Operators of unmanned substations need their gauges, switches and joints looked at several times a day, in all weather, without sending a person. They need a wheeled camera inspection robot that drives a stored route, stops at set points and aims a visible and a thermal camera.

The buyer is an integrator who fits each robot to one customer's site. He chooses the camera blocks, each up to 50 × 60 × 96 mm and 0.7 kg for the pair. His dock gives 43.8 V and 15 A through three sprung contacts, 198, 218 and 238 mm above the ground. On site he must be able to exchange battery and electronics without disturbing the cameras' alignment.

The maker builds machines in small series. It has machining, sheet-metal, welding, plastic printing and electronics shops, and suppliers of castings, forgings, mouldings, extrusions, gears and coatings.

| Target | Limit |
|---|---|
| Volume | 60 a year |
| Length × width × height, cameras at any tilt | 1,100 × 620 × 1,150 mm |
| Mass | 110 kg |
| Turning round | in a 1.25 m aisle |
| Clearance between the wheels | 70 mm |
| Height of the level view | at least 700 mm |
| View | all round without limit; 25° down to 80° up |
| Half-turn of the view | within 4 s |
| Repeated aim | within 0.2° |
| Speed; ramp | 1 m/s; 10° |
| Running time | 5 h at a mean 300 W, 36 V |
| Environment | −20 to 50 °C, IP55 |
| Loads | 200 N by hand on a camera or the mast's top; 500 N bump |
| People in its way | must not be hurt; emergency stop to ISO 13850 |
| Works cost without cameras | €18,000; special tooling €15,000 in all |

The designer's answer:

**1. Turning in the aisle: four driven wheels that skid**
- Steered front wheels lose. With a 390 mm wheelbase and 30° of lock, the rear axle runs at 390 / tan 30° = 675 mm, so the outer front wheel runs at √(908² + 390²) = 989 mm and needs a 2.0 m circle.
- Turning on the spot, the farthest bumper corner is 549 mm from the centre: 1.10 m.
- The price is scrub. At 95 kg each wheel carries 233 N. With friction of 0.8 it must push 0.8 × 233 × 390 / 466 = 156 N, or 26.5 N m at 170 mm.
- A 10° ramp adds 95 × 9.81 × sin 10° × 0.17 / 4 = 6.9 N m. With all four loaded alike, that makes 33 N m per wheel.

**2. Wheel drives that pass each other**
- A 200 W servo motor (0.64 N m, 3,000 rpm), a 15:1 planetary reducer and a 20/60-tooth spur pair give 45:1. That is 400°/s and, after losses, 24 N m rated and 45 N m peak.
- Each unit reaches 250 mm inward, so two in line would need 500 mm in a 330 mm hull. The spur pair sets one motor 36 mm ahead of the axle and the other 36 mm behind. The 60 mm motors pass with a 12 mm gap.
- At peak the pinion carries 15 N m / 15 mm = 1,000 N, or 1,064 N with its separating force. The reducer is ordered with output bearings for 1,500 N.
- If two wheels carry everything, each takes 466 N, 60.5 mm outside the 6205 bearing, and up to 373 N sideways at the ground as the robot turns. With 43 mm between bearings that is (466 × 103.5 + 373 × 170) / 43 = 2.6 kN. Half the gears' 1,064 N makes it 3.1 kN, against a static rating of 7.8.
- The gearbox flange reaches 75 mm below the axle. On a 260 mm tyre it would hang 55 mm above the ground, so the tyre is 340 mm.
- The motor's brake holds 0.7 × 45 = 31.5 N m at each wheel, against 6.9 on the ramp.

**3. A hull without large tools**
- A moulded or die-cast hull 724 mm long would use up the tooling money. An extruded frame with panels adds seams to seal.
- The hull is 4 mm 5052 sheet, folded and welded. Its lid closes on foam squeezed from 3 to 2 mm by spacers.

**4. Battery low, trays and panels out through its hatch**
- 5 h × 300 W = 1,500 Wh. A 1,800 Wh lithium iron phosphate pack leaves some for cold and ageing. It warms itself before charging in frost.
- It stands on the floor between two cross members, under a 282 × 230 mm hatch. Once it is out, the electronics trays and driver panels slide into its bay and lift out. Head and mast stay put.

**5. Lifting the view**
- The head needs 191 mm from foot to tilt axis. On the 462 mm deck it would look out at 653 mm, too low. A sheet pedestal brings the axis to 816 mm.

**6. Aiming without unwinding**
- Aiming by turning the robot loses, because skidding tyres can't repeat 0.2°. A cable loop would need return turns. The head therefore pans on a hollow spindle with a slip ring.
- Pan and tilt have a worm unit each, of one design: stepper, 2:1 belt, one-start worm and 64-tooth bronze wheel, 128:1. The 4.5° lead holds the aim without a brake. Backlash of 0.05 mm at 40 mm radius is 0.07°.
- Pan: about 12 kg at a mean 0.15 m is 0.27 kg m². Reaching 60°/s in 0.5 s takes 0.6 N m, plus seal drag, against 5 rated.
- Tilt: the tubes are symmetrical about the shaft, and the shields above them add at most 0.2 N m. Cameras, panes and lamp weigh 1.06 kg; even if all of it stood at the lens, 164 mm out, it would need 1.7 N m, against 8 rated.
- The head body would take a 10.5 kg billet (152 × 178 × 144 mm), most of it chips. At 60 a year a cored A356 sand casting, then milled all round, is cheaper.

**7. One sealed tube per camera**
- A common box would need a large seal round two different windows. Two 114 mm tubes with O-ring caps let the integrator change one camera alone.
- A 50 × 60 mm block passes between the tube's four tie rods with almost 5 mm to spare at its corners. Heated panes, glass and germanium, keep off frost.

**8. Stopping before a person**
- Each bumper has a pressure-sensitive edge that gives 14 mm. From 0.15 m/s at 1.5 m/s², stopping takes 7.5 mm, which leaves 6.5 mm, or 43 ms, for the edge to switch, the safety relay to react and the brakes to close; their times have to be added up. From 1.19 m/s it takes 0.47 m, far more than the edge gives.
- Eight forward sonars, five in the deck and three below the bumper, therefore order the creep speed from 1 m away. Reversing and docking are always at creep speed.
- An edge 521 mm wide would leave the tyres 15 mm outside it. At 574 mm it reaches 12 mm past them, and its radius of 820 mm keeps a finger's 25 mm free in front of them.
- On the hull's corner a stop button would sit only 318 mm up, where ISO 13850 advises at least 0.6 m. One therefore stands on each side of the mast, 620 mm up. Each has its own box, since no hand reaches a nut inside the mast.

**9. A mast that people will push**
- The mast carries the laser scanner and satellite aerial behind the head. A 200 N push at its top puts 200 × 480 / 70 = 1,370 N on a pair of lid posts.
- A 3 × 50 mm rib beside each pair carries this to the hull's sides: 685 N × 84 mm / 1,250 mm³ = 46 MPa, against a yield of about 65 for 5052 softened by welding. The 4 mm lid alone would flex.

**10. Air, water and cables**
- Two 80 mm fans blow filtered air through the hull. If the mats halve their 128 m³/h, 150 W warms it by 7 K. Hoods that open downward cover the outlets.
- Head, pedestal and mast plug into sockets under the decks. The stop buttons' lead has its own gland in the lid, and a coupling in the mast, which isn't in the model yet. Camera leads run through slip ring, spindle and tilt shaft, so only the spot lamp's short lead shows on the head.
- Three 110 mm copper strips meet the dock's contacts and forgive sideways parking error.

**Making**
- Hull, decks, pedestal walls, bumpers, trays: laser-cut 5052, folded where needed; bends keep clear of holes.
- Gearbox cases and covers: milled 6061. Gears: hobbed, case-hardened 16MnCr5. Wheel shafts: turned 42CrMo4.
- Spindle and tilt shaft: turned stainless 303, ground at bearings and seals.
- Head covers, hoods, lamp foot: PA12 powder printing, no tool.
- Wheel trims: 240 a year justify one simple mould; drafted ASA.
- Bought: motors, reducers, worm wheels, bearings, seals, wheels, sensors, battery, computer, drivers.

**Assembly and service**
1. Weld and coat the sheet groups; press in nuts.
2. Build the drive units; slide them in through the hull's sides.
3. Fit wheels and bumpers; wire the lid on the bench and close it.
4. Fit decks, pedestal and mast.
5. Pass panels, trays and battery through the hatch.
6. Build both head axes on the bench; insert them with their worm wheels, then add the second tilt housing, worm units and cameras.
7. Set the head on the pedestal; plug it in through the rear door. Slide the worm units deeper into mesh as the wheels wear.

**Check**
- Volume: not shown. The processes suit 60 a year; the hours per robot have to be set against the shops' capacity.
- Size: met; 976 × 574 × 932 mm, and 1,025 high when the tilted lamp stands highest.
- Mass: 95 kg estimated, so met; to be weighed.
- Aisle: met, 1.10 m. Clearance: met, 80 mm under the drain plugs. View height: met, 816 mm.
- View: travel met, endless pan and −30 to +90°. Missed toward the rear, where the mast hides a strip of each camera's level view, and the stop buttons' boxes part of the view 19° to 30° down; the robot has to turn to see them. A mast low enough to look over at 25° down can't hold its scanner; will turning do for the buyer?
- Half-turn: met, 180 / 60 + 0.5 = 3.5 s.
- Aim: 0.07° of backlash; the whole to be tested.
- Speed: met, 1.19 m/s. Ramp: met on torque with four wheels down, 33 of 45 N m; grip to be tested. If uneven ground leaves it on two, turning there takes up to 67 N m and stalls it; a rocking axle has to be worked out.
- Running time: met when new, 1,800 / 300 = 6 h; missed at 80% capacity, the usual end of life, 1,440 / 300 = 4.8 h. The pack must grow, unless the buyer will exchange it sooner. In frost: to be tested.
- Temperature and IP55: to be tested. On a 50 °C day the hull's air reaches 57 °C before the sun adds its share; the sum must be compared with the limits of battery and computer.
- Hand on a camera: missed; the worm wheel's teeth are to be tested. A level push at a lens, 221 mm from the pan axis, gives 44 N m. That puts 1,105 N on the pan worm wheel. If one tooth takes it all at its tip, its root sees 1,105 × 2.8 / (12 × 3.1² / 6) = 160 MPa. The same force runs endwise into one 608 worm bearing, against a static rating of only 1.37 kN. Endwise so small a bearing should take a quarter of that at most, so each worm needs thrust bearings. The worm slides in through its bracket's cheek, which leaves them no seat; the bracket has to be laid out anew.
- Hand on the mast: to be tested. The lid ribs hold by the sum above; the lid between them and the posts, 15 mm away, is still to be calculated. But 169 N m tips against about 182 if the weight lies midway between the axles. On a lens tilted straight up, 980 mm high, the push gives 196 N m and tips the robot over. Wheelbase and track must grow, and the safety edges with the track; how far, within aisle, width and scrub torque, needs the weighed centre of gravity.
- Bump: to be tested.
- People: missed as drawn, then to be tested. Full-speed protection rests on sonars, not a safety scanner. A costly safety laser scanner built for outdoor use must take over from the sonars; a place with a clear field, and its price, have to be worked out. The edges reach past the tyres, but nothing guards the sides as it turns on the spot; the new scanner must watch them too, or edges be added there. Emergency stop: met on height, 620 mm against 600, with a button on each side of the mast; its circuit's performance level isn't shown and must be calculated.
- Dock and camera blocks: met on size, with strips 198, 218 and 238 mm up and room for 50 × 60 × 96 mm. Exchange on site: met by layout for battery, trays and panels; missed for the junction box and sonars under the front deck, which comes off only after the pedestal. The deck's sloping skirt must unscrew from its top, to reach them with the pedestal in place; the joint between the two has to be worked out. Reaching the brake chopper through the hatch is to be tested.
- Cost: not costed; works cost and tooling need quotes before release. Folded sheet, one design of worm unit, one casting pattern and one simple mould serve it.

**It can still topple or run someone down**
- The changes asked for above aren't in the model that follows. All of them hold up its release, first those against tipping and for people.

design.py (build123d, millimetres) builds the pieces and their assembly, and ends with product, the parts list, where each made piece names the folder of its shop programs. Its other words: bodies: what moves as one, the first standing still; joins: how the copies of a body hold; joints: a tree, each at 0 in the pose drawn; couples: gears, screws, belts and cables; rolls: how it runs on the floor; cables: drawn only; order: each copy with the way it comes from, and how far; show: about six seconds of the product at work; along: threaded on before the wire is fixed; yearly: how many are made in a year; spec: the ratings, loads, sizes and flows of such a product; drives: what moves each axis; tools: tool points with their payload. Part 1 of 6:

FILE: design.py
"""Wheeled camera inspection robot: four skid-steered wheels, a pan-tilt head with two cameras, a mast with scanner."""

import math
from functools import cache
from math import acos, asin, cos, degrees, hypot, pi, radians, sin, sqrt, tan

from build123d import *


PITCH = {3: 0.5, 4: 0.7, 5: 0.8, 6: 1, 8: 1.25, 10: 1.5}  # ISO 261 coarse
CLEAR = {3: 3.4, 4: 4.5, 5: 5.5, 6: 6.6, 8: 9, 10: 11}  # ISO 273 medium
THIN, MEDIUM, THICK = 2, 3, 4  # sheet
BEND_R = {THIN: 2, MEDIUM: 4, THICK: 5}
LID_FOAM, HEAD_FOAM, PAD_FOAM = (3, 2), (4, 2.5), (6, 4)  # free and squeezed
PANEL_HOLE = 22.3  # IEC 60947-5-1
CLINCH_HOLE = {3: 4.2, 4: 5.4, 5: 6.4, 6: 8.7}
SEAL_T = 1  # bonded seals under screws that pass a sealed wall
GROOVE_W, GROOVE_DEEP = 2.5, 1.5  # in a face, for O-ring cord of 2

# Wheels
TYRE_D, TYRE_W, TRACK, WHEELBASE = 340, 84, 466, 390
AXLE_Z = TYRE_D / 2
RIM_LIP_R, RIM_SEAT_R, RIM_HALF = 126, 118, 30
TREAD_BLOCKS, TRIM_SPOKES, TRIM_R, TRIM_DRAFT = 44, 7, 125, 8
TRIM_BACK, TRIM_SUNK, TRIM_LIP, TRIM_FACE, TRIM_WALL = 98.5, 101, 105.2, 110, 2.5  # from the hull's side

# Hull
HULL_X, HULL_FRONT, HULL_BACK, HULL_CORNER = 165, -330, 394, 42  # half width, ends, corners cut at 45 degrees
FLOOR_Z, RIM_Z = 85, 360
RIM_OUT, LID_SCREW_OUT = 15, 8  # beyond the walls
LID_Z = RIM_Z + LID_FOAM[1] + THICK
SPACER_D, COLLAR, FILTER_T = 9, (80, 2, 15), 10  # in the gaskets; round the vents: diameter, wall, height
VENT_SLOTS, VENT_W, VENT_PITCH = (48, 66, 72, 66, 48), 10, 14
HOOD, HOOD_WALL, HOOD_HOLES = (92, 35), 2.5, 80  # over each outlet: side, depth
HOOD_RIB, BAFFLE_TOP, FILTER_HELD = (28, 56), 6, 7.5  # pitch and length; above the collar's axis; the mat under the ribs
HATCH, HATCH_Y, HATCH_LAP, HATCH_Z = (282, 230), 65, 15, LID_Z + LID_FOAM[1]  # the opening in the lid, under the middle deck
FAN, FAN_T, FAN_HOLES, INLET_Y = 80, 25, 71.5, 10
SCOOP = (188, 86, 42)  # round the fans: inside width, length, height
DRAIN_M, LID_GLAND_M, BUMPER_GLAND_M = 12, 25, 20  # EN 60423
INNER_X = HULL_X - THICK
SIDE_END = HULL_CORNER + THICK * tan(radians(22.5))  # from an end face to where the side walls begin
BAY, CROSS_FLANGE, TRAY_Z = (-54, 114), 26, 300  # the battery stands between the cross members
RAIL_Z = TRAY_Z - THICK
PANEL, PANEL_WINDOW, PANEL_Z, PANEL_HOLES = (270, 160), (244, 146), 177, (258, 116)  # on each cross member
DRIVER_X, DRIVER_Z, RELAY_Z, AIR_SLOT = 60, 145, 217, (149, 140, 12)  # the slot: x, length, width
TRAY_W, TRAY_SPAN, TRAY_PLAY = 272, (4, 194), 3  # from the bay's face; on each side, between the rails
TRAY_SCREW, TRAY_SLOT, TRAY_GRIP = (124, 16), (12, 6.6), (100, 24, 42)  # the grip: length, width, place
RAIL, TONGUE, TONGUE_X = (22, 14), (8, 16), 70  # a rail's ledge and side; a tongue's width and length
TRAY_STOP_Y, TRAY_STOP_H, TRAY_GROMMET = TRAY_SPAN[1] + 4, 18, (16, 8)  # the grommet: hole, bore
UNIT_WASHER = (4.3, 9, 0.8)  # ISO 7089: under the screws on the trays, it keeps their tips off the rails
BATTERY, BATTERY_Y, BATTERY_POST, MAT_T = (272, 156, 226), sum(BAY) / 2, (0, 55), 6
BATTERY_Z = FLOOR_Z + THICK + MAT_T
GUIDE_X, HANDLE_X, HANDLE = BATTERY[0] / 2 + 1, 112, (16, 110, HATCH_Z - PAD_FOAM[1] - BATTERY_Z - BATTERY[2])
SWITCH_Z, RELEASE_Z, CHARGE_Z, OUTLET_X, OUTLET_Z = 318, 325, 218, 72, 306
CHARGE_BLOCK, CHARGE_WINDOW, STRIP, STRIP_PITCH, STRIP_SINK = (150, 76, 12), (104, 60), (110, 14, 4), 20, 3
BLOCK_R, STRIP_BED, BLOCK_GROOVE = 8, (STRIP[0] + 0.6, STRIP[1] + 0.6), (114, 68, 6)
STUD_NUT, LUG_T, LOCK_T = 3.2, 0.8, 0.9  # on the strips' studs: nut, ring lug and spring washer

# Bumpers, from the hull's end face
BUMPER_Z, BUMPER_REACH, BUMPER_R, BUMPER_SPAN = 170, 126, 820, 41  # the edges reach past the tyres
BUMPER_FLANGE, BUMPER_DROP, RIB_X = 112, 72, 100
FINGER_GAP, SLING_EYE = 26, (-62, -20, 16)  # from the front tyres, ISO 13854; in each rib, for towing and lifting
EDGE_DEEP, EDGE_HIGH, EDGE_REBATE = 26, 24, 12
SONAR_BAR, SONAR_BAR_Y, LOW_SONAR_Z, SONAR_TOE = (44, 54), -70, -38, 8  # under the front bumper: width and height of a facet

# Deck
SLOPE = 51
DECK_Z, MIDDLE_Z, SKIRT_Z = 462, 428, 368
DECK_X, DECK_CORNER = 116, 22
FRONT_DECK, MIDDLE_DECK, REAR_DECK = (-281, -66), (-60, 190), (196, 345)
SONAR_Z, SONAR_PITCH, SONAR_HOLE, NOTCH_Z, NOTCH_R = 427, 66, 18.4, 417, 20
SIDE_LAMP, SIDE_LAMP_Z, SIDE_LAMP_Y = (130, 18, 8), 388, (-165, 280)
KNOB_Z, KNOB_IN = 394, 20
POST_D, POST_L, POST_X = 18, DECK_Z - THIN - LID_Z, 89
LID_RIB, LID_RIB_TIP, LID_RIB_OFF = (352, 50), 8, 15  # length and height; height at its ends; aft of each pair of posts
SHELF, SHELF_Z, SHELF_HOLE, SHELF_PITCH, SHELF_REACH = (112, 38), 456, 16.4, 28, 24  # the sockets under pedestal and mast
SHELF_SCREW, SHELF_WINDOW = (30, 40), (120, 34, 8)  # on the rib; in deck and mast foot

# Pedestal and mast
PAN_Y, PEDESTAL_X, PEDESTAL_Y, PEDESTAL_Z = -180, 72, 100, 625
WING_X, WING_LOW, WING_HIGH = 141, 527, 577
LAMP_Z, FRONT_LAMP_X = (WING_LOW + WING_HIGH) / 2, (-112, -68, 68, 112)
PLATE, PLATE_Z, MIC_X = (104, 26, 1), 498, 40
PEDESTAL_FOOT, DOOR, DOOR_LAP, DOOR_Z = (24, 8), 104, 12, 532  # the foot's width and taper
TOP_DEEP, TOP_FLANGE, TOP_WEB, TOP_POCKET = 16, 3, 10, (96, 164, 11)
WALL_Z = PEDESTAL_Z - TOP_FLANGE  # the top's flange lies on the walls, and overhangs them as a drip edge
FOOT_PILOT, FOOT_CIRCLE, FOOT_H, FLUTE_W = 80, 110, 16, 16
TOP_OUTLINE = (2 * PEDESTAL_X + 2, 2 * PEDESTAL_Y + 2, 2)
TOP_SPIGOT = (2 * (PEDESTAL_X - MEDIUM - 0.5), 2 * (PEDESTAL_Y - MEDIUM - 1), 6)  # with room for the welds' pull and both coats
MAST, MAST_WALL, MAST_R, MAST_Y, MAST_Z = (150, 100), 4, 8, 265, 845
MAST_FOOT, MAST_HOOD = (204, 116, 6), 110
SCANNER, SCANNER_Z, SCANNER_PLAY, AERIAL_X, AERIAL_Z = (102, 105, 162), 724, 0.3, -45, 500
STOP_Z, STOP_BOX, STOP_ENTRY = 620, (64, 64, 46), (-15, 10)  # on the mast's sides, at least 600 up, ISO 13850; the leads' entry: place, hole
STOP_RISER, STOP_GLAND = (54, 250, 18), (126, 300, 12)  # where their lead passes deck and mast foot, and the lid: x, y, hole

# Wheel drive, packed with grease: z runs outward from the hull's side
MODULE, GEAR_TEETH, PINION_TEETH, REDUCER_RATIO, BACKLASH = 1.5, 60, 20, 15, 0.1
CENTRES = MODULE * (GEAR_TEETH + PINION_TEETH) / 2
MOTOR_AT = (36, 48)
LINE = degrees(acos(MOTOR_AT[0] / CENTRES))
CASE_R, CASE_WALL, CASE_DEEP, POCKET_DEEP = (58, 41), 8.5, 45, 30  # round the axle, round the motor
COVER_T, COVER_OUT, BOSS_D, BOSS_H = 8, 17, 66, 26
GROOVE_OUT = 3.5
TIGHT = SLIDE = 0.02  # each bearing is tight by one ring (N7 or k5), and slides by the other (H7 or g6)
CASE_BORES = ((35 + SLIDE, 41.2), (28, 42.2))  # diameter and depth: bearing 6202, with 0.2 of end float, and room for its inner ring
COVER_BORES = ((52 + SLIDE, 15), (40, 23), (28, BOSS_H))  # bearing 6205, lip seal, shaft
PINION_ROOM, REDUCER_PILOT, DOWEL, DOWEL_SLIP = (26, 4), 40, 4, 4.02
GEAR_HOLE, GEAR_HOLE_R = 20, 27.5  # six of them lighten the gear
REDUCER_L, MOTOR_L, MOTOR_SIDE = 90, 115, 60
WHEEL_MID = TRACK / 2 - HULL_X
HUB_FACE, WHEEL_CIRCLE, SPLIT_PIN_Z, SHAFT_END = 56, 100, 78.5, 100
SHOULDER_Z, HUB_Z = 27, 31  # the thrust ring lies between them
CASTLE_NUT = (24, 19, 13, 22, 4.5)  # DIN 935 M16: flats, height, height under the slots, crown, slot
KEY, KEY_SINK, KEY_ROOM = 6, 3.5, 2.8  # DIN 6885
GEAR_KEY, HUB_KEY = (-14, 18), (44, 25)  # middle, length
SHAFT_KEYS, PINION_KEY = [(22, *GEAR_KEY), (20, *HUB_KEY)], (5, 2.3)

# Head: the origin is where pan and tilt axes cross
TILT_Z, TILT_RANGE = 816, (-30, 90)
HEAD_X, HEAD_LOW, HEAD_HIGH, HEAD_R = 76, -118, 60, 8
BODY_Y, REBATE_L, REBATE = 72, 12, 3.3
BODY_INSIDE = (67, -108, 52)
NOSE_Y, NOSE_R, CHIN_Z, CHIN_R, BOX_Y, COVER_WALL = 126, 54, -60, 30, 113, 3
PAN_PAD, TILT_PAD = -106, 65
SEAT, SEAT_FLANGE, SEAT_CIRCLE = 84, 106, 94  # each axis is built on the bench, and goes in whole, with its worm wheel
SEAT_SPIGOT, SEAT_GROOVE = SEAT - 0.05, SEAT - 3.2
SEAT_LEAD_IN = (1.5, 30)  # depth and slope: each seat's mouth opens wider than its O-ring
BASE_Z = PEDESTAL_Z - TILT_Z
HEAD_BOARD, HEAD_BOARD_Y, CHASSIS_BOARD, BOARD_T, BOARD_EDGE, BOARD_LIFT = (110, 80), -92, (140, 100), 1.6, 5, 7
CHASSIS_PLUGS = {"computer": (-48, -42), "router": (-32, -42), "fans": (-18, -42), "head": (19, -42), "front deck": (44, -42),
                 "contactor": (-53, 42), "stop": (-37, 42), "release": (-16, 42), "brakes": (21, 42), "rear deck": (46, 42),
                 "supply": (62, 22), "CAN": (62, 1), "rear bumper": (62, -15), "front bumper": (62, -27), "buffer": (-62, 22), "battery": (-62, 4),
                 "low sonars": (-62, -19)}
HEAD_PLUGS = {"link": (46, 0), "pan motor": (28, -31), "pan encoder": (-14, -31), "tilt motor": (-28, 31), "tilt encoder": (14, 31)}

# Worm unit, greased
WORM_MODULE, WHEEL_TEETH, WORM_D, WORM_BACKLASH = 1.25, 64, 16, 0.05
WORM_Y, WORM_Z = -(WORM_MODULE * WHEEL_TEETH + WORM_D) / 2, 24
WORM_LEAD = pi * WORM_MODULE
THROAT_R, WHEEL_D, WHEEL_HALF = WORM_D / 2 - WORM_MODULE, 83.2, 6
BRACKET_X, CHEEK, BRACKET_H, BRACKET_BASE = 35, 6, 44, 8
UNIT_SCREW, UNIT_HOLE = (25, WORM_Y - 5), 5.8  # ISO 273 coarse: the unit is slid into mesh from outside, at fitting and as the wheel wears
PULLEY_TEETH, BELT_CENTRES, PULLEY_X = (20, 40), 36.4, 38.5
STEPPER_Y = WORM_Y - BELT_CENTRES
BRACKET_EDGE, BASE_END, CHEEK_END, EAR_END, BRACKET_R = WORM_Y + 14, WORM_Y - 10, WORM_Y - 17, STEPPER_Y - 21.6, 6.5
WORM_SEAT = 22 - TIGHT  # bearings F608
STEPPER_PILOT, STEPPER_HOLE = 23.2, 4.2  # NEMA 17, free to shift 0.6 each way to tension its belt
WHEEL_KEY, WORM_FLAT = (20, 16), 0.5
PAN_KEY = (25, PAN_PAD + WHEEL_KEY[0], WHEEL_KEY[1])  # a hollow shaft takes the next smaller key

# The slip ring's drive: an arm on the pan worm unit turns a tube in the spindle
SPINDLE_BORE, SPINDLE_TOP = 12, -42
ROTOR_NECK, ROTOR_TOP, ROTOR_TAB, ROTOR_TAB_Z = 9, -152, (3, 12), (-160, -154)  # its two drive tabs: width and span; from, to
TORQUE_D, TORQUE_BORE, TORQUE_HEAD, TORQUE_TOP = SPINDLE_BORE - 0.5, 8.5, 30, SPINDLE_TOP + 7
TORQUE_PLAY, TORQUE_FLOAT = 0.4, 1  # round neck, tabs and the arm's tip; over neck and tabs
ARM_LIFT, ARM_W, ARM_KNEE, ARM_TONGUE, ARM_TIP, ARM_TIP_R = 20, 10, 24, (8, 3), 6, 11.5  # knee and tip from the axis; the tongue tapers between them
ARM_NOTCH, ARM_NOTCH_FROM, ARM_NOTCH_R = (ARM_TIP + TORQUE_PLAY, 5), 7, 1.6  # width and depth; from the axis; its corners
ARM_STUD, ARM_STUD_IN = 35, 5  # two of M3 locate and hold pan reader, spacers and arm: length, depth in the bracket

# Cameras: z forward from the tilt axis, y up
CAMERA_X, TUBE_D, TUBE_WALL, TUBE_L = 148, 114, 4, 300
CAP_D, CAP_T, CAP_SPIGOT, CAP_SINK, ROD_R, ROD_D = 122, 14, 8, (8, 5.5), 47, 8
CAP_SEAT, CAP_PIN_R, CAP_PIN = (107, CAP_SPIGOT + 1, 0.7), 56.5, (3, 8, 4.5)  # bore, depth and lead-in; a dowel that clocks each cap: diameter, length, depth
CAP_FIT, CAP_GROOVE = CAP_SEAT[0] - 0.1, CAP_SEAT[0] - 3.1
HUB_D, HUB_HOLE, HUB_X, HUB_SEAT, CAMERA_KEY = 44, 44.4, (81, 120), 88.5, (103.5, 25)
CAMERA_SEAT, LOW_KEY, LOW_KEY_SINK, LOW_KEY_ROOM = 20, 4, 2.5, 1.6  # DIN 6885-3: the hub's keyway stays inside the bore in which the O-ring seals
HUB_BORES, HUB_GROOVE = (25.05, CAMERA_SEAT + 0.03), (21.9, 83.5, 86.2)  # the O-ring lies in the shaft, outside the key
SLIT, SLIT_X, PINCH_R, PINCH_SEAT = 2, 105, 15, 9  # the hub's inner end is a pinch collar
SHIELD_T, SHIELD_L, SHIELD_ARC, SHIELD_NOTCH, SHIELD_R = 1.5, 356, 180, (56, 25), 8
SPOT_D, SPOT_Y, SPOT_Z, SPOT_SCREW_Z = 50, 90, (15, 175), (75, 115)
SLED_Y, SLED_Z = -32, 40
PANE, PANE_Z, HEATER = (70, 4), 2.5, (51, 60, 0.3)  # the heaters stick to the panes' inner faces: the ring's bore, diameter, thickness

# Sections of the turned pieces: diameter, z and the corner's chamfer
OUTPUT_SHAFT = [(0, -41), (15, -41, 0.5), (15, -30), (20, -30), (20, -28), (22, -28, 0.5), (22, -25.3), (21, -25.3), (21, -24), (22, -24), (22, -4), (32, -4, 0.5),
                (32, 0, 0.5), (25, 0), (25, SHOULDER_Z, 0.5), (20, SHOULDER_Z), (20, 59, 0.5), (13.6, 59), (13.6, 62.5), (16, 62.5), (16, 86, 1), (12, 86), (12, SHAFT_END, 0.5), (0, SHAFT_END)]
WHEEL_GEAR = [(22.02, -24, 0.5), (MODULE * (GEAR_TEETH + 2), -24, 0.5), (MODULE * (GEAR_TEETH + 2), -4, 0.5), (22.02, -4, 0.5)]
PINION = [(14.02, -40, 0.5), (25, -40, 0.5), (25, -25), (MODULE * (PINION_TEETH + 2), -25, 0.5), (MODULE * (PINION_TEETH + 2), -3, 0.5), (14.02, -3, 0.5)]
THRUST_RING = [(20.1, SHOULDER_Z), (40, SHOULDER_Z), (40, HUB_Z), (20.1, HUB_Z)]
WHEEL_HUB = [(20.03, HUB_Z, 0.4), (42, HUB_Z, 1), (42, 42), (124, 42, 1), (124, HUB_FACE, 1), (49.9, HUB_FACE), (49.9, 60, 1), (20.03, 60, 0.5)]
DECK_POST = [(0, 0), (POST_D, 0, 0.5), (POST_D, POST_L, 0.5), (0, POST_L)]
AERIAL_STEM = [(8, 0), (36, 0, 0.5), (36, 42, 1), (13.6, 42), (13.6, 45), (16, 45), (16, 54, 1), (8, 54)]
SPEAKER_RING = [(48, 0), (72, 0), (72, 5, 1.5), (48, 5, 1.5)]
PAN_BASE = [(50, BASE_Z - 3, 0.5), (FOOT_PILOT - 0.1, BASE_Z - 3, 0.5), (FOOT_PILOT - 0.1, BASE_Z), (128, BASE_Z, 0.5), (128, BASE_Z + 10, 2), (118, BASE_Z + 10),
            (118, -127, 2), (86, -127, 0.5), (86, -183), (50, -183, 0.5)]
PAN_BORE, TILT_BORE, PAN_JOURNAL, TILT_JOURNAL = 68 - TIGHT, 47 - TIGHT, 40 - SLIDE, 25 - SLIDE  # bearings 6008 and 6005
PAN_HUB = [(PAN_BORE, -172, 0.5), (82, -172, 0.5), (82, -126), (SEAT_FLANGE, -126, 0.5), (SEAT_FLANGE, HEAD_LOW, 0.5), (SEAT_SPIGOT, HEAD_LOW),
           (SEAT_SPIGOT, -114.4), (SEAT_GROOVE, -114.4), (SEAT_GROOVE, -111.6), (SEAT_SPIGOT, -111.6), (SEAT_SPIGOT, -108, 0.5),
           (PAN_BORE, -108, 0.5), (PAN_BORE, -123), (60, -123), (60, -148), (PAN_BORE, -148)]
PAN_SPINDLE = [(22.5, -187, 0.5), (49.95, -187, 0.5), (49.95, -183), (76, -183, 0.5), (76, -175, 0.5), (48, -175), (48, -163, 1), (PAN_JOURNAL, -163), (PAN_JOURNAL, -97, 0.5),
               (25, -97), (25, -53), (22.6, -53), (22.6, -50), (25, -50), (25, SPINDLE_TOP, 1), (SPINDLE_BORE, SPINDLE_TOP, 1), (SPINDLE_BORE, -149), (22.5, -149)]
TORQUE_TUBE = [(ROTOR_NECK + TORQUE_PLAY, ROTOR_TAB_Z[0], 0.4), (TORQUE_D, ROTOR_TAB_Z[0], 0.3), (TORQUE_D, SPINDLE_TOP), (TORQUE_HEAD, SPINDLE_TOP, 0.5), (TORQUE_HEAD, TORQUE_TOP, 0.5),
               (TORQUE_BORE, TORQUE_TOP, 1), (TORQUE_BORE, ROTOR_TOP + TORQUE_FLOAT), (ROTOR_NECK + TORQUE_PLAY, ROTOR_TOP + TORQUE_FLOAT)]
PAN_SPACER = [(40.1, -2, 0.5), (48, -2, 0.5), (48, 10, 0.5), (40.1, 10, 0.5)]
PAN_SLEEVE = [(40.1, 0, 0.5), (48, 0, 0.5), (48, 25, 0.5), (40.1, 25, 0.5)]  # between the inner rings; lapped at fitting, to a light preload
TILT_SPACER = [(25.1, 8), (31.5, 8), (31.5, 10), (25.1, 10)]  # lapped at fitting, to leave 0.1 to 0.2 of end float
WORM_WHEEL = [(25.03, 10, 0.5), (48, 10, 0.5), (48, WORM_Z - WHEEL_HALF), (WHEEL_D, WORM_Z - WHEEL_HALF, 0.4), (WHEEL_D, WORM_Z + WHEEL_HALF, 0.4), (25.03, WORM_Z + WHEEL_HALF, 0.5)]
WORM = [(0, -40), (8, -40, 0.5), (8, -37.5), (7.6, -37.5), (7.6, -36.5), (8, -36.5), (8, -29.5), (11, -29.5), (11, -13), (WORM_D + 2 * WORM_MODULE, -13, 1),
        (WORM_D + 2 * WORM_MODULE, 13, 1), (11, 13), (11, 29.5), (8, 29.5), (8, 36.5), (7.6, 36.5), (7.6, 37.5), (8, 37.5), (8, 54, 0.5), (0, 54)]
TILT_HOUSING = [(TILT_BORE, -19, 0.5), (60, -19, 0.5), (60, -9), (SEAT_SPIGOT, -9, 0.5), (SEAT_SPIGOT, -6), (SEAT_GROOVE, -6), (SEAT_GROOVE, -3.2), (SEAT_SPIGOT, -3.2),
                (SEAT_SPIGOT, 0), (SEAT_FLANGE, 0), (SEAT_FLANGE, 4, 0.5), (27, 4), (27, 1), (40, 1), (40, -6.9, 0.5), (TILT_BORE, -6.9)]
TILT_END = [(TILT_JOURNAL, HUB_GROOVE[1]), HUB_GROOVE[:2], HUB_GROOVE[::2], (TILT_JOURNAL, HUB_GROOVE[2]), (TILT_JOURNAL, HUB_SEAT, 0.8), (CAMERA_SEAT, HUB_SEAT),
            (CAMERA_SEAT, HUB_X[1] - 1, 0.7), (12, HUB_X[1] - 1, 0.7)]
TILT_SHAFT = [*[(d, -z, *c) for d, z, *c in TILT_END[::-1]], (TILT_JOURNAL, -57), (31.5, -57, 0.5), (31.5, 11, 0.5), (TILT_JOURNAL, 11), *TILT_END]
CAMERA_HUB = [(HUB_BORES[0], HUB_X[0], 0.8), (HUB_D, HUB_X[0], 0.5), (HUB_D, HUB_X[1], 0.5), (HUB_BORES[1], HUB_X[1], 0.5), (HUB_BORES[1], HUB_SEAT), (HUB_BORES[0], HUB_SEAT)]
CAP_RIM = [(CAP_FIT, -CAP_SPIGOT, 0.8), (CAP_FIT, -5.4), (CAP_GROOVE, -5.4), (CAP_GROOVE, -2.6), (CAP_FIT, -2.6), (CAP_FIT, 0), (CAP_D, 0), (CAP_D, CAP_T, 2)]
FRONT_CAP = [(61, -CAP_SPIGOT, 0.5), *CAP_RIM, (76, CAP_T), (76, 8.5), (76.4, 8.5), (76.4, 6.5), (72, 6.5), (72, 3.7), (70.4, 3.7), (70.4, 2.2), (66.2, 2.2), (66.2, 0.9), (61, 0.9)]
REAR_CAP = [(80, -CAP_SPIGOT, 0.5), *CAP_RIM, (0, CAP_T), (0, 8), (80, 8)]
WINDOW_RING = [(58, 9.5), (70.2, 9.5), (70.2, 6.5), (74.4, 6.5), (74.4, 8.5), (76, 8.5), (76, 14.5, 0.5), (58, 14.5, 1.5)]
PANE_SPACER = [(58, 6.5), (PANE[0], 6.5), (PANE[0], 9.5), (58, 9.5)]
ROD_L = TUBE_L - 2 * CAP_SPIGOT - 0.5  # short, so that the caps bear on the tube
TIE_ROD = [(0, 0), (ROD_D, 0, 0.3), (ROD_D, ROD_L, 0.3), (0, ROD_L)]


# Places

FLIP = Rot(180, 0, 0)
HERE = Location()
SIDES = (-1, 1)
UP = (Align.CENTER, Align.CENTER, Align.MIN)
DOWN = (Align.CENTER, Align.CENTER, Align.MAX)


def on(origin, z, x=None):
    return Plane(origin, x_dir=x, z_dir=z).location


def within(frames, places):
    return [frame * place for frame in frames for place in places]


def lifted(places, z, turn=HERE):
    return within(places, [Pos(0, 0, z) * turn])


def grid(xs, ys, z=0, turn=HERE):
    return [Pos(x, y, z) * turn for x in xs for y in ys]


def both(size):
    return (-size, size)


def around(r, angles, z=0, turn=HERE):
    return [Pos(r * cos(radians(a)), r * sin(radians(a)), z) * turn for a in angles]


def slope_x(z):
    """Half the deck's width at that height."""
    return DECK_X + (DECK_Z - z) / tan(radians(SLOPE))


def on_slope(side, y, z):
    return on((side * slope_x(z), y, z), (side * sin(radians(SLOPE)), 0, cos(radians(SLOPE))), (0, side, 0))


def round_case(out, axle_angles, motor_angles, z, turn=HERE):
    """Places that lie so far outside the gearbox case's outline."""
    return (around(CASE_R[0] + out, [LINE + a for a in axle_angles], z, turn)
            + within([Pos(*MOTOR_AT)], around(CASE_R[1] + out, [LINE + a for a in motor_angles], z, turn)))


DIAGONALS = (45, 135, 225, 315)
WHEELS = {"front left": (1, -1), "front right": (-1, -1), "rear left": (1, 1), "rear right": (-1, 1)}
DRIVES = [on((s * HULL_X, e * WHEELBASE / 2, AXLE_Z), (s, 0, 0), (0, s, 0)) for s, e in WHEELS.values()]
AXLES = within(DRIVES, [Rot(0, 0, LINE)])
PINIONS = within(DRIVES, [Pos(*MOTOR_AT) * Rot(0, 0, LINE + 180 / PINION_TEETH)])
REDUCERS = within(DRIVES, [Pos(*MOTOR_AT, -CASE_DEEP)])
MOTORS = within(REDUCERS, [Pos(0, 0, -REDUCER_L)])
TUB, RIM, LID = Pos(0, 0, FLOOR_Z), Pos(0, 0, RIM_Z - THICK), Pos(0, 0, LID_Z - THICK)
ENDS = [on((0, HULL_FRONT, FLOOR_Z), (0, 1, 0), (-1, 0, 0)), on((0, HULL_BACK, FLOOR_Z), (0, -1, 0), (1, 0, 0))]
CROSSES = [on((0, y, FLOOR_Z + THICK), (0, e, 0), (-e, 0, 0)) for e, y in zip(SIDES, BAY)]
GUIDES = [on((s * GUIDE_X, BATTERY_Y, FLOOR_Z + THICK), (s, 0, 0), (0, s, 0)) for s in SIDES]
PANELS = [at * Pos(0, PANEL_Z - FLOOR_Z - THICK, -THICK) for at in CROSSES]
TRAYS = [Pos(0, y, RAIL_Z) * Rot(0, 0, 90 * (1 - e)) for e, y in zip(SIDES, BAY)]  # y runs away from the bay
TRAY_RAILS = [Pos(s * (TRAY_W / 2 + TRAY_PLAY), (CROSS_FLANGE + TRAY_STOP_Y + MEDIUM) / 2, -THIN) * Rot(0, 0, 90 * (1 - s)) for s in SIDES]
TRAY_STOP = on((0, TRAY_STOP_Y + MEDIUM, THICK / 2), (0, -1, 0), (1, 0, 0))
HATCH_AT, BATTERY_AT = Pos(0, HATCH_Y, HATCH_Z), Pos(0, BATTERY_Y, BATTERY_Z)
DRAINS = grid([0], both(WHEELBASE / 2), FLOOR_Z, FLIP)
BUMPERS = [Pos(0, HULL_FRONT, BUMPER_Z), Pos(0, HULL_BACK, BUMPER_Z) * Rot(0, 0, 180)]
RIBS = [on((x, 0, 0), (1, 0, 0), (0, 1, 0)) for x in (-RIB_X - THICK, RIB_X)]
CHARGER = on((0, HULL_BACK, CHARGE_Z), (0, 1, 0), (-1, 0, 0))
SWITCH_AT = on((HULL_CORNER / 2 - HULL_X, HULL_BACK - HULL_CORNER / 2, SWITCH_Z), (-1, 1, 0), (-1, -1, 0))
RELEASE_AT = on((0, HULL_BACK, RELEASE_Z), (0, 1, 0), (-1, 0, 0))
FRONT_DECK_AT, MIDDLE_DECK_AT = Pos(0, 0, DECK_Z - THIN), Pos(0, 0, MIDDLE_Z - THIN)
REAR_DECK_AT = FRONT_DECK_AT * Rot(0, 0, 180)
BULKHEADS = [on((0, FRONT_DECK[1] - MEDIUM, LID_Z), (0, 1, 0), (-1, 0, 0)), on((0, REAR_DECK[0] + MEDIUM, LID_Z), (0, -1, 0), (1, 0, 0))]
SONAR_FEET = [*[Pos(k * SONAR_PITCH, FRONT_DECK[0], LID_Z) for k in (-1, 0, 1)],
              *[Pos(s * (DECK_X - DECK_CORNER / 2), FRONT_DECK[0] + DECK_CORNER / 2, LID_Z) * Rot(0, 0, s * 45) for s in SIDES],
              *[Pos(s * SONAR_PITCH, REAR_DECK[1], LID_Z) * Rot(0, 0, 180) for s in SIDES]]
SONAR_AT = Pos(0, 0, SONAR_Z - LID_Z) * Rot(90, 0, 0)
SONAR_BAR_AT = BUMPERS[0] * on((0, SONAR_BAR_Y, 0), (0, -1, 0), (1, 0, 0))
LOW_SONARS = [Pos(k * SONAR_BAR[0] / 2, LOW_SONAR_Z, -BEND_R[MEDIUM]) * Rot(0, k * SONAR_TOE, 0) * Pos(k * SONAR_BAR[0] / 2, 0, BEND_R[MEDIUM] + MEDIUM) for k in (-1, 0, 1)]
SIDE_LAMPS = [on_slope(s, y, SIDE_LAMP_Z) for y in SIDE_LAMP_Y for s in SIDES]
KNOBS = [on_slope(s, y, KNOB_Z) for y in (MIDDLE_DECK[0] + KNOB_IN, MIDDLE_DECK[1] - KNOB_IN) for s in SIDES]
PEDESTAL_POSTS = grid(both(POST_X), (PAN_Y - 60, PAN_Y + 60), LID_Z)
MAST_POSTS = grid(both(POST_X), (MAST_Y - 35, MAST_Y + 35), LID_Z)
POSTS = PEDESTAL_POSTS + MAST_POSTS
LID_RIBS = [on((0, y + LID_RIB_OFF - MEDIUM / 2, LID_Z), (0, 1, 0), (-1, 0, 0)) for y in sorted({at.position.Y for at in POSTS})]
SHELVES = [Pos(0, at.position.Y - SHELF_REACH, SHELF_Z - MEDIUM) for at in LID_RIBS[1::2]]
SHELF_SEATS = grid([SHELF_PITCH * (k - 1.5) for k in range(4)], [0])
LID_GLANDS = grid([55], (-172, 270), LID_Z)
INLETS = grid(both(50), [INLET_Y], HATCH_Z + THICK)  # the fans draw air from under the middle deck, and blow it over the battery toward the computer
OUTLETS = [on((x, HULL_BACK, OUTLET_Z), (0, 1, 0), (-1, 0, 0)) for x in both(OUTLET_X)]  # it comes back beside the battery, and leaves past the converters
SCOOP_AT = on((0, INLET_Y - FAN / 2 + SCOOP[1], HATCH_Z), (0, -1, 0), (1, 0, 0))
FANS = lifted(INLETS, -THICK, FLIP)
JUNCTIONS = [Pos(-20, -190, LID_Z), Pos(-30, 274, LID_Z)]
FASCIA = on((0, PAN_Y - PEDESTAL_Y, 0), (0, -1, 0), (1, 0, 0))  # y is the height above the floor
PEDESTAL_BACK = FASCIA * Pos(0, 0, -2 * PEDESTAL_Y)
PEDESTAL_SIDES = [on((s * PEDESTAL_X, PAN_Y, DECK_Z), (-s, 0, 0), (0, -s, 0)) for s in SIDES]
PEDESTAL_TOP = Pos(0, PAN_Y, PEDESTAL_Z - TOP_DEEP)
DOOR_AT = on((0, PAN_Y + PEDESTAL_Y, DOOR_Z), (0, 1, 0), (-1, 0, 0))
MAST_AT = Pos(0, MAST_Y, DECK_Z)
SCANNER_AT = on((0, MAST_Y + MAST[1] / 2, SCANNER_Z), (0, 1, 0), (-1, 0, 0))
STOPS = [on((s * MAST[0] / 2, MAST_Y, STOP_Z), (s, 0, 0), (0, 1, 0)) for s in (1, -1)]
STOP_RISER_AT, STOP_GLAND_AT = Pos(*STOP_RISER[:2], DECK_Z), Pos(*STOP_GLAND[:2], LID_Z)
AERIAL_BRACKET = on((AERIAL_X, MAST_Y - MAST[1] / 2, AERIAL_Z), (0, -1, 0), (1, 0, 0))
AERIAL_AT = AERIAL_BRACKET * Pos(0, 24, 26) * Rot(-90, 0, 0)
DRIVERS = [on((-s * DRIVER_X, BAY[e > 0], DRIVER_Z), (0, e, 0), (0, 0, -s * e)) for s, e in WHEELS.values()]
RELAY, BUFFER = [on((x, BAY[0], RELAY_Z), (0, -1, 0), (1, 0, 0)) for x in (-62, 58)]
CHOPPER = on((-INNER_X, 318, 190), (1, 0, 0), (0, 0, 1))  # the hull's side cools it
COMPUTER, ROUTER = Pos(-40, -186, TRAY_Z), Pos(98, -196, TRAY_Z)
CONVERTERS = grid([60], (204, 280), TRAY_Z)
FUSE, DISTRIBUTOR, CONTACTOR = Pos(-103, 158, TRAY_Z), Pos(-16, 148, TRAY_Z) * Rot(0, 0, 90), Pos(74, 148, TRAY_Z)  # the fuses lie under the hatch
DIODE, CHASSIS_BOARD_AT = Pos(-30, 293, TRAY_Z), Pos(-64, 226, TRAY_Z + BOARD_LIFT)

HEAD = Pos(0, PAN_Y, TILT_Z)
PAN_UNIT, TILT_UNIT = Pos(0, 0, PAN_PAD), on((TILT_PAD, 0, 0), (-1, 0, 0), (0, 0, -1))
UNITS = within([HEAD], [PAN_UNIT, TILT_UNIT])
WORM_AT, STEPPER_AT = [on((0, y, WORM_Z), (1, 0, 0), (0, 1, 0)) for y in (WORM_Y, STEPPER_Y)]
WORMS, STEPPERS = within(UNITS, [WORM_AT]), within(UNITS, [STEPPER_AT])
WORM_WHEELS = [UNITS[0], UNITS[1] * Rot(0, 0, 180)]
TILT_SHAFT_AT = HEAD * on((0, 0, 0), (1, 0, 0), (0, 0, 1))
TILT_ENDS = [HEAD * on((0, 0, 0), (s, 0, 0), (0, 0, 1)) for s in SIDES]
HOUSINGS = within(TILT_ENDS, [Pos(0, 0, HEAD_X)])
COVER_ENDS = [Rot(0, 0, 180), HERE]  # a cover is drawn toward +y
CAMERAS = [HEAD * on((s * CAMERA_X, 0, 0), (0, -1, 0), (1, 0, 0)) for s in SIDES]
TURNED = Rot(0, 180, 0)
FRONT_CAPS, REAR_CAPS = within(CAMERAS, [Pos(0, 0, TUBE_L / 2)]), within(CAMERAS, [TURNED * Pos(0, 0, TUBE_L / 2)])
SLED = on((0, SLED_Y, SLED_Z), (0, 1, 0), (-1, 0, 0))
HEAD_BOARD_AT = on((0, -HEAD_BOARD_Y, 0), (0, -1, 0), (1, 0, 0))  # in the front cover

# Screws and pins, each in the frame of what it holds
CASE_SCREWS = round_case(-CASE_WALL / 2, (100, 165, 195, 260), (-45, 45), COVER_T)
CASE_DOWELS = round_case(-CASE_WALL / 2, (130,), (-20,), 6)
FLANGE_SCREWS = round_case(10, (80, 150, 210, 280), (0,), COVER_T)
REDUCER_SCREWS = around(26, DIAGONALS, CASE_DEEP - POCKET_DEEP)
MOTOR_SCREWS = around(35, DIAGONALS, -8, FLIP)
WHEEL_BOLTS = around(WHEEL_CIRCLE / 2, DIAGONALS, HUB_FACE + 6)
GEAR_HOLES = around(GEAR_HOLE_R, range(30, 360, 60))
LID_SCREWS = (grid(both(HULL_X + LID_SCREW_OUT), (-240, -120, 0, 115, 230, 330), LID_Z)
              + grid(both(100), (HULL_FRONT - LID_SCREW_OUT, HULL_BACK + LID_SCREW_OUT), LID_Z))
HATCH_EAR = [side / 2 + LID_SCREW_OUT for side in HATCH]
HATCH_SCREWS = within([HATCH_AT], grid((-HATCH_EAR[0], 0, HATCH_EAR[0]), both(HATCH_EAR[1]), THICK) + grid(both(HATCH_EAR[0]), both(HATCH_EAR[1] / 3), THICK))
TRAY_SCREWS, TRAY_GROMMETS = grid(both(TRAY_SCREW[0]), TRAY_SCREW[1:], THICK), grid(both(TONGUE_X), [0], MEDIUM)
PANEL_SCREWS = grid(both(PANEL_HOLES[0] / 2), both(PANEL_HOLES[1] / 2), 0, FLIP)
HOOD_SCREWS = grid(both(HOOD_HOLES / 2), both(HOOD_HOLES / 2), HOOD[1])
SHELF_SCREWS = grid(both(SHELF_SCREW[0]), SHELF_SCREW[1:], MEDIUM)
DOOR_SCREWS = grid(both((DOOR + DOOR_LAP) / 2), both((DOOR + DOOR_LAP) / 2), THIN)
BUMPER_SCREWS = [on((x, -THICK, z), (0, -1, 0)) for x in both(78) for z in (-26, -56)]
BUMPER_GLAND = on((0, 0, -44), (0, -1, 0))
EDGE_SCREWS = within([Pos(0, BUMPER_R - BUMPER_REACH)], around(BUMPER_R - EDGE_DEEP + EDGE_REBATE / 2, range(252, 289, 9), THICK))
DROP_SENSORS = [on((s * (RIB_X + THICK), -34, -48), (s, 0, 0), (0, s, 0)) for s in SIDES]
DROP_SCREWS, DROP_LEAD = grid([0], both(12), 16), FLIP
BLOCK_SCREWS = grid(both(66), both(28), CHARGE_BLOCK[2])
STRIPS = grid([0], (-STRIP_PITCH, 0, STRIP_PITCH), CHARGE_BLOCK[2] - STRIP_SINK)
STRIP_SCREWS = grid(both(40), [0], STRIP[2])
DRIVER_SCREWS = grid([0], both(54), 2)
COMPUTER_SCREWS, ROUTER_SCREWS = grid(both(89), both(45), 2), grid([0], both(45), 2)
CONVERTER_SCREWS, CONTACTOR_SCREWS, FUSE_SCREWS, DIODE_SCREWS = (grid(both(x), [0], 2) for x in (43, 30, 27, 23))
DISTRIBUTOR_SCREWS, JUNCTION_SCREWS, FAN_SCREWS = grid([0], both(48), 2), grid(both(38), [0], 2), grid(both(FAN_HOLES / 2), both(FAN_HOLES / 2), FAN_T)
RELAY_SCREWS, CHOPPER_SCREWS, BUFFER_SCREWS = (grid(both(x), [0], 2) for x in (51, 41, 56))
PANEL_UNIT_SCREWS = within([RELAY], RELAY_SCREWS) + within([BUFFER], BUFFER_SCREWS)
FRONT_UNIT_SCREWS = within([COMPUTER], COMPUTER_SCREWS) + within([ROUTER], ROUTER_SCREWS)
REAR_UNIT_SCREWS = (within(CONVERTERS, CONVERTER_SCREWS) + within([CONTACTOR], CONTACTOR_SCREWS) + within([FUSE], FUSE_SCREWS)
                    + within([DISTRIBUTOR], DISTRIBUTOR_SCREWS) + within([DIODE], DIODE_SCREWS))
SONAR_SCREWS = grid(both(11), [-20], THIN)
BULKHEAD_SCREWS = [on((x, MEDIUM, -12), (0, 1, 0)) for x in both(100)]
SIDE_LAMP_SCREWS = grid(both(SIDE_LAMP[0] / 2 - 8), [0], SIDE_LAMP[2])
TOP_SCREWS = [on((s * PEDESTAL_X, PAN_Y + y, WALL_Z - 7.5), (s, 0, 0)) for s in SIDES for y in both(50)]
SPEAKER_SCREWS = around(30, (90, 210, 330), 5)
SCANNER_BRACKET_SCREWS = grid(both(28), both(28), MEDIUM)
SCANNER_SCREWS = [on((s * (SCANNER[0] / 2 + SCANNER_PLAY + MEDIUM), y, 42), (s, 0, 0)) for s in SIDES for y in both(25)]
AERIAL_SCREWS = grid(both(11), [-8], THICK)
STOP_SCREWS = grid(both(38), [0], 2)
FOOT_SCREWS = around(FOOT_CIRCLE / 2, range(0, 360, 90), BASE_Z + FOOT_H)
SPINDLE_SCREWS = around(31.5, DIAGONALS, BASE_Z - 3, FLIP)
SLIP_RING_SCREWS = around(17.5, (0, 120, 240), -189.5, FLIP)
PAN_HUB_SCREWS = around(SEAT_CIRCLE / 2, range(0, 360, 60), -126, FLIP)
HOUSING_SCREWS = around(SEAT_CIRCLE / 2, DIAGONALS, 4)
STOP_PINS = around(26.75, (TILT_RANGE[0] - 11.5, TILT_RANGE[1] + 11.5), -10)  # 3 degrees past the range
STOP_FINGER, STOP_HOLES = on((29, 0, -52.5), (1, 0, 0)), (3.03, 5.03)  # with room for retaining compound
PAN_DRAIN = Rot(0, 0, 45) * on((0, 59, -178.5), (0, 1, 0))  # lets rain out of the base's cup
UNIT_SCREWS = [unit * at for unit, wall in ((PAN_UNIT, PAN_PAD - HEAD_LOW), (TILT_UNIT, HEAD_X - TILT_PAD)) for at in grid(both(UNIT_SCREW[0]), UNIT_SCREW[1:], -wall, FLIP)]
PINCH_SCREW, CAP_PIN_AT = on((-PINCH_R, PINCH_SEAT, (SLIT_X + HUB_X[1]) / 2), (0, 1, 0)), Pos(0, CAP_PIN_R) * FLIP
STEPPER_SCREWS = grid(both(15.5), both(15.5), BRACKET_X)  # NEMA 17
READER_SCREWS = grid(both(BRACKET_X - CHEEK / 2), [-42], BRACKET_H + 4)
ARM_AT = Pos(0, 0, READER_SCREWS[0].position.Z + ARM_LIFT)  # on two spacers over the reader's ears
ARM_NUTS = lifted(READER_SCREWS, ARM_LIFT + THIN)
ARM_STUDS = [Pos(at.position.X, at.position.Y, BRACKET_H - ARM_STUD_IN + ARM_STUD) for at in READER_SCREWS]
COVER_SCREWS = [on((s * HEAD_X, BODY_Y - REBATE_L / 2, z), (s, 0, 0)) for s in SIDES for z in (-92, 44)]
CAP_SCREWS = around(ROD_R, DIAGONALS, CAP_T - CAP_SINK[1])
CAP_RADIALS = [Rot(0, 0, a) * on((0, CAP_D / 2, CAP_T / 2 - 0.5), (0, 1, 0)) for a in both(65)]
SHIELD_SCREWS = within([Pos(0, 0, TUBE_L / 2), TURNED * Pos(0, 0, TUBE_L / 2)], within(CAP_RADIALS, [Pos(0, 0, SHIELD_T)]))
SPOT_SCREWS = [on((0, CAP_D / 2 - 0.12, z), (0, -1, 0)) for z in SPOT_SCREW_Z]
SLED_SCREWS = grid(both(12), [SLED_Y - 9], -CAP_SPIGOT - THIN, FLIP)
MODULE_SCREWS = grid(both(16), (25, 65), 0, FLIP)


def board_screws(size):
    x = size[0] / 2 - BOARD_EDGE
    return grid((-x, 0, x) if size == CHASSIS_BOARD else both(x), both(size[1] / 2 - BOARD_EDGE), BOARD_T)


# Features

def drill(places, d, depth, frame=HERE):
    """Holes from each place down its -z, in a piece that stands at frame."""
    with Locations(*[frame.inverse() * at for at in places]):
        Cylinder(d / 2, depth, align=DOWN, mode=Mode.SUBTRACT)


def tap(places, m, depth, frame=HERE):
    """Blind tapped holes, drilled three pitches past the thread."""
    drill(places, m, depth, frame)
    drill(places, m - PITCH[m], depth + 3 * PITCH[m], frame)


def countersink(places, m, depth, frame=HERE):
    """Holes for ISO 10642 heads."""
    drill(places, CLEAR[m], depth, frame)
    with Locations(*[frame.inverse() * at for at in places]):
        Cone(m / 2, 1.12 * m, 0.62 * m, align=DOWN, mode=Mode.SUBTRACT)


def corners(section):
    """A turned section as (radius, z) points, with its chamfers."""
    points, plain = [], [Vector(d / 2, z) for d, z, *_ in section]
    for k, (_, _, *edge) in enumerate(section):
        here, sides = plain[k], (plain[k - 1], plain[(k + 1) % len(plain)])
        points += [here + (side - here).normalized() * edge[0] for side in sides] if edge else [here]
    return [(round(p.X, 4), round(p.Y, 4)) for p in points]


def turn(section, mode=Mode.ADD):
    revolve(Face(Wire.make_polygon([(r, 0, z) for r, z in corners(section)])), Axis.Z, mode=mode)


def slab(x, y, z, mode=Mode.ADD):
    """A block between the given bounds."""
    with Locations((sum(x) / 2, sum(y) / 2, sum(z) / 2)):
        Box(x[1] - x[0], y[1] - y[0], z[1] - z[0], mode=mode)


def rod(d, z0, z1, mode=Mode.ADD):
    with Locations((0, 0, z0)):
        Cylinder(d / 2, z1 - z0, align=UP, mode=mode)


def mirrored(half):
    """A whole outline, anticlockwise, from its half at +x."""
    return half + [(-x, y) for x, y in half[::-1]]


def setback(t, angle=90):
    """From the outer corner of a fold to where its bend begins."""
    return (BEND_R[t] + t) * tan(radians(abs(angle)) / 2)


def bend(a, b, angle, t):
    """Bends the sheet's edge from a to b (the sheet lies to its left) up by angle. Gives the flange's plane, y outward from the bend's end."""
    a, b = Vector(a), Vector(b)
    along, rise = (b - a).normalized(), Vector(0, 0, t)
    axis = Axis(a + Vector(0, 0, t + BEND_R[t] if angle > 0 else -BEND_R[t]), -along if angle > 0 else along)
    revolve(Face(Wire.make_polygon([a, b, b + rise, a + rise])), axis, abs(angle))
    return Plane(Location(axis.position) * Location((0, 0, 0), axis.direction, abs(angle)) * Location(-axis.position) * on((a + b) / 2, (0, 0, 1), -along))


def flange(a, b, angle, t, length, flare=0):
    """A bend with a straight flange that widens by flare at its (b, a) ends."""
    plane, half = bend(a, b, angle, t), (Vector(b) - Vector(a)).length / 2
    at_b, at_a = flare or (0, 0)
    outline = [(-half, 0), (half, 0), (half + at_a, length), (-half - at_b, length)]
    extrude(Face(Wire.make_polygon([plane.from_local_coords(p) for p in outline])), t, plane.z_dir)
    return plane


def hull_outline(out):
    """The hull's plan, so far outside its walls."""
    x, cut = HULL_X + out, HULL_CORNER + out * (1 - tan(radians(22.5)))
    return mirrored([(x - cut, HULL_FRONT - out), (x, HULL_FRONT - out + cut), (x, HULL_BACK + out - cut), (x - cut, HULL_BACK + out)])

def case_outline(out):
    """The gearbox's plan, so far outside its case."""
    big, small = (r + out for r in CASE_R)
    touch = degrees(acos((big - small) / CENTRES))
    a, b, c = (at.position for at in around(big, (LINE + touch, LINE + 180, LINE - touch)))
    d, e, f = (at.position + Vector(MOTOR_AT) for at in around(small, (LINE - touch, LINE, LINE + touch)))
    return Face(Wire([Edge.make_three_point_arc(a, b, c), Edge.make_line(c, d), Edge.make_three_point_arc(d, e, f), Edge.make_line(f, a)]))


def gear_outline(module, teeth):
    """Involute teeth of 20 degrees, one on +x; their tips stand a little past the blank."""
    pitch = module * teeth / 2
    base, root, tip = pitch * cos(radians(20)), pitch - 1.25 * module, pitch + 1.1 * module
    foot = max(base, root)

    def half(r):
        pressure = acos(base / max(r, base))
        return (pi * module / 2 - BACKLASH) / (2 * pitch) + tan(radians(20)) - radians(20) - tan(pressure) + pressure

    def point(r, k, side):
        a = 2 * pi * k / teeth + side * half(r)
        return Vector(r * cos(a), r * sin(a))

    edges = []
    for k in range(teeth):
        edges += [Edge.make_three_point_arc(*[point(r, k, side) for r in (foot, pitch + 0.1 * module, tip)]) for side in SIDES]
        edges += [Edge.make_line(point(root, k, side), point(foot, k, side)) for side in SIDES if foot > root]
        edges += [Edge.make_line(point(tip, k, -1), point(tip, k, 1)), Edge.make_line(point(root, k, 1), point(root, k + 1, -1))]
    return Face(Wire(edges))


def hub_keyway(bore, z0, z1, width=KEY, room=KEY_ROOM):
    slab((0, bore / 2 + room), both(width / 2), (z0, z1), Mode.SUBTRACT)


def key_place(shaft, middle, sink=KEY_SINK):
    return on((shaft / 2 - sink, 0, middle), (1, 0, 0), (0, 0, 1))


def shaft_keyway(shaft, middle, length, sink=KEY_SINK):
    with BuildSketch(Plane(key_place(shaft, middle, sink))) as slot:
        SlotOverall(length, KEY)
    extrude(slot.sketch, KEY, mode=Mode.SUBTRACT)


# Hull

@cache
def make_hull_tub():
    x, y0, y1 = HULL_X - setback(THICK), HULL_FRONT + SIDE_END, HULL_BACK - SIDE_END
    tip = INNER_X - SIDE_END + THICK
    with BuildPart() as tub:
        with BuildSketch() as floor:
            Polygon(*mirrored([(tip, HULL_FRONT + THICK), (x - 2, y0 - 7), (x, y0), (x, y1), (x - 2, y1 + 7), (tip, HULL_BACK - THICK)]), align=None)
            fillet([v for v in floor.vertices() if abs(abs(v.X) - tip) < 0.01], BEND_R[THICK] + 1)
        extrude(amount=THICK)
        for a, b in (((x, y0), (x, y1)), ((-x, y1), (-x, y0))):
            flange(a, b, 90, THICK, RIM_Z - THICK - FLOOR_Z - setback(THICK))
        for drive in DRIVES:  # each drive unit slides in through its own opening
            extrude(TUB.inverse() * drive * case_outline(0.5), -THICK, drive.z_axis.direction, mode=Mode.SUBTRACT)
        drill(within(DRIVES, FLANGE_SCREWS), CLINCH_HOLE[6], COVER_T + THICK, TUB)
        drill(within([CHOPPER], CHOPPER_SCREWS), 4, 2 + THICK, TUB)
        drill(DRAINS, DRAIN_M, THICK, TUB)
    return tub.part


def hull_end(k):
    x, high = HULL_X - HULL_CORNER - setback(THICK, 45), RIM_Z - THICK - FLOOR_Z
    with BuildPart() as end:
        slab(both(x), (0, high), (0, THICK))
        for a, b in (((x, 0), (x, high)), ((-x, high), (-x, 0))):
            flange(a, b, 45, THICK, (HULL_CORNER - THICK + SIDE_END) / sqrt(2) - setback(THICK, 45))
        drill(within([BUMPERS[k]], BUMPER_SCREWS), CLINCH_HOLE[6], 2 * THICK, ENDS[k])
        drill([BUMPERS[k] * BUMPER_GLAND], BUMPER_GLAND_M, THICK, ENDS[k])
    return end.part


@cache
def make_hull_front():
    return hull_end(0)


@cache
def make_hull_back():
    with BuildPart() as back:
        add(hull_end(1))
        drill([SWITCH_AT, RELEASE_AT], PANEL_HOLE, THICK, ENDS[1])
        drill(within([CHARGER], BLOCK_SCREWS), 4, CHARGE_BLOCK[2] + THICK, ENDS[1])
        drill(within(OUTLETS, HOOD_SCREWS), 4, HOOD[1] + THICK, ENDS[1])
        vents(OUTLETS, ENDS[1])
        with BuildSketch():  # behind the charging block
            with Locations((0, CHARGE_Z - FLOOR_Z)):
                RectangleRounded(*CHARGE_WINDOW, 5)
        extrude(amount=THICK, mode=Mode.SUBTRACT)
    return back.part


def rim_ring(t, hole):
    with BuildPart() as ring:
        with BuildSketch() as outline:
            Polygon(*hull_outline(RIM_OUT), align=None)
            Polygon(*hull_outline(-THICK), align=None, mode=Mode.SUBTRACT)
            fillet(outline.vertices(), 5)
        extrude(amount=t)
        drill(LID_SCREWS, hole, 20, RIM)
    return ring.part


@cache
def make_hull_rim():
    return rim_ring(THICK, CLINCH_HOLE[5])


@cache
def make_lid_gasket():
    return rim_ring(LID_FOAM[0], SPACER_D + 0.4)


CROSS_H = RAIL_Z - FLOOR_Z - THICK - setback(MEDIUM)
